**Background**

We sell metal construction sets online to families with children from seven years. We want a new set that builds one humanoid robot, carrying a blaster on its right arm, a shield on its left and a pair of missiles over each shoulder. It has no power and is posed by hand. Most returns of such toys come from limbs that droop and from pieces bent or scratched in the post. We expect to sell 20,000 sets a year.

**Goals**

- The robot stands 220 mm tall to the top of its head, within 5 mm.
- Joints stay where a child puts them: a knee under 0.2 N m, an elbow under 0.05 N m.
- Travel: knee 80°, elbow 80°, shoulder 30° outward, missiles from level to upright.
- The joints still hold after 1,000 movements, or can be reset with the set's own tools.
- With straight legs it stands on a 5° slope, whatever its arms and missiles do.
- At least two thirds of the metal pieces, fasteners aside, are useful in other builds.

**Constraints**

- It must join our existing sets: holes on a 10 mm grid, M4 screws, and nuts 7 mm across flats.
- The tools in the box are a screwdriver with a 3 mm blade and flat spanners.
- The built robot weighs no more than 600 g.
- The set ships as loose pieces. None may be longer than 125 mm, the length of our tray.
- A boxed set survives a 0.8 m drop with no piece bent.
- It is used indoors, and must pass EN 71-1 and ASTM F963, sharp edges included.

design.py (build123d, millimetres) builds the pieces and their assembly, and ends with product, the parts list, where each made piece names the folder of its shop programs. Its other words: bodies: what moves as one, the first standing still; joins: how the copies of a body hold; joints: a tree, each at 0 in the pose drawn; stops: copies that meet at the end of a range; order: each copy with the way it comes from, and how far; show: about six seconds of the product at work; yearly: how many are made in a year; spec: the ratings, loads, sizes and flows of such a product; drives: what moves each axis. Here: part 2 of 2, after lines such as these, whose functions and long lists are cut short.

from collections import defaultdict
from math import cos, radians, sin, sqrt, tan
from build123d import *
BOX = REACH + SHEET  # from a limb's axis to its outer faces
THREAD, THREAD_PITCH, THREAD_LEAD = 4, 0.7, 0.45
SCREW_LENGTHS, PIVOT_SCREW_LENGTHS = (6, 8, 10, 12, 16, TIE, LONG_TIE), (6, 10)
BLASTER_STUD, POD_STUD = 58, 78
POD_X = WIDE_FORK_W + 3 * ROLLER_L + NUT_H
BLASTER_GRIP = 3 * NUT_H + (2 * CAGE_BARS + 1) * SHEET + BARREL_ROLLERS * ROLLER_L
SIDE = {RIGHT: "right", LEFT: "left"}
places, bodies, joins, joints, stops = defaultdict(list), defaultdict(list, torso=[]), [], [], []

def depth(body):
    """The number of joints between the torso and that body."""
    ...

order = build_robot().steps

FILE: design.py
BLACK, YELLOW, BRIGHT = "#1e1c1c paint", "#f5c80f paint", "zinc steel"
AMBER, GREY = "#f9b010 plastic", "#95949a plastic"


def made(names, material, finish, **more):
    return {name: {"folder": name.lower().replace(" ", "_"), "material": material, "finish": finish, **more} for name in names}


def thread(start, end, in_cap=False):
    """Where it enters a cap nut, a screw or stud forms its own thread."""
    return {"male": True, "d": THREAD, "pitch": -THREAD_PITCH if in_cap else THREAD_PITCH, "from": [0, 0, -start], "to": [0, 0, -end]}


def bought(name, *threads):
    return {"bought": name, "material": "cold-heading steel C10C", "finish": BRIGHT, "threads": list(threads)}


def screw(length, in_cap=False):
    return bought(f"small pan head screw M4 x {length}, cross recess PH1, zinc plated" + ", run into plastic" * in_cap, thread(0, length, in_cap))


def stud(length, between_caps):
    # one M4 thread from end to end, listed in three lengths because only its ends form their own way into the caps
    end = (length - between_caps) / 2
    return bought(f"threaded stud M4 x {length}, zinc plated", thread(end, 0, True), thread(end, length - end), thread(length - end, length, True))


product = {
    "name": "Construction kit robot with shield, blaster and missile pods",
    "yearly": 20000,
    "pieces": {
        **made(["Torso plate", "Back plate", "Girder", "Shin channel", "Short strip", "Flank strip", "Long strip", "Foot strip"], "steel DC01", BLACK),
        **made(["Fork", "Wide fork", "Short fork", "Right angle", "Obtuse angle"], "steel DC01", BRIGHT),
        **made(["Mask", "Chest plate", "Abdomen plate", "Pelvis plate", "Thigh plate", "Shin plate", "Square", "Disc", "Shield"], "steel DC01", YELLOW),
        **made(["Shoulder pad"], "PP", "#f7c614 plastic"),
        **made(["Roller"], "PP", AMBER),
        **made(["Cap nut"], "PA6", AMBER),
        **made(["Twin missile"], "PP", GREY),
        **made(["Snap pin"], "acetal (POM)", GREY),
        **{f"Screw M4x{length}": screw(length) for length in SCREW_LENGTHS},
        **{f"Pivot screw M4x{length}": screw(length, in_cap=True) for length in PIVOT_SCREW_LENGTHS},  # the same screws, listed apart because they form their thread in a cap
        "Blaster stud": stud(BLASTER_STUD, BLASTER_GRIP),
        "Pod stud": stud(POD_STUD, 2 * (POD_X + BOX)),
        "Nut": {"bought": "ISO4032 M4", "finish": BRIGHT},
    },
    "bodies": bodies,
    "joins": joins,
    # A knee's caps are set to about 130 N: it holds 0.3 N m. The other pivots get 60 N and hold 0.14 against 0.04 of weight at most; a twist 100 N, and 0.13 against 0.011.
    # A screw's head slips on its cheek before the screw turns in its cap, so posing leaves the setting alone.
    # The back's fork is sprung with 11 N, and each pod's fork with 9 N.
    # Neck, ankles and the shoulders' swing can be reset by loosening a steel nut, and are listed as fixed
    "joints": sorted(joints, key=lambda joint: depth(joint["on"])),
    "stops": stops,
    "drives": [],  # every axis is set by hand: the kit has no motor, supply, cable or board
    "order": order,
    "show": [
        {"move": {"right pod": 78, "left pod": 85, "right elbow": -60, "left wrist": -70}, "seconds": 1.4},
        {"move": {"right shoulder": 20, "left shoulder": 20, "left elbow": -45, "right elbow": -20, "blaster twist": 180, "left cuff twist": -30, "shield twist": 45}, "seconds": 1.2},
        {"move": {"right knee": 65}, "seconds": 0.8},
        {"move": {"right knee": 0, "left elbow": 0}, "seconds": 0.7},
        {"move": {"left knee": 65, "right elbow": 0, "blaster twist": 0, "left cuff twist": 0, "shield twist": 0}, "seconds": 0.8},
        {"move": {"left knee": 0, "right pod": 0, "left pod": 0, "right shoulder": 0, "left shoulder": 0, "left wrist": 0}, "seconds": 1.3},
    ],
    "spec": {
        "size": [None, None, 220],
        "grams": 500,
        "loads": [{"joint": f"{name} {joint}", "newton_metres": torque} for name in SIDE.values() for joint, torque in (("knee", 0.2), ("elbow", 0.05))],
    },
}
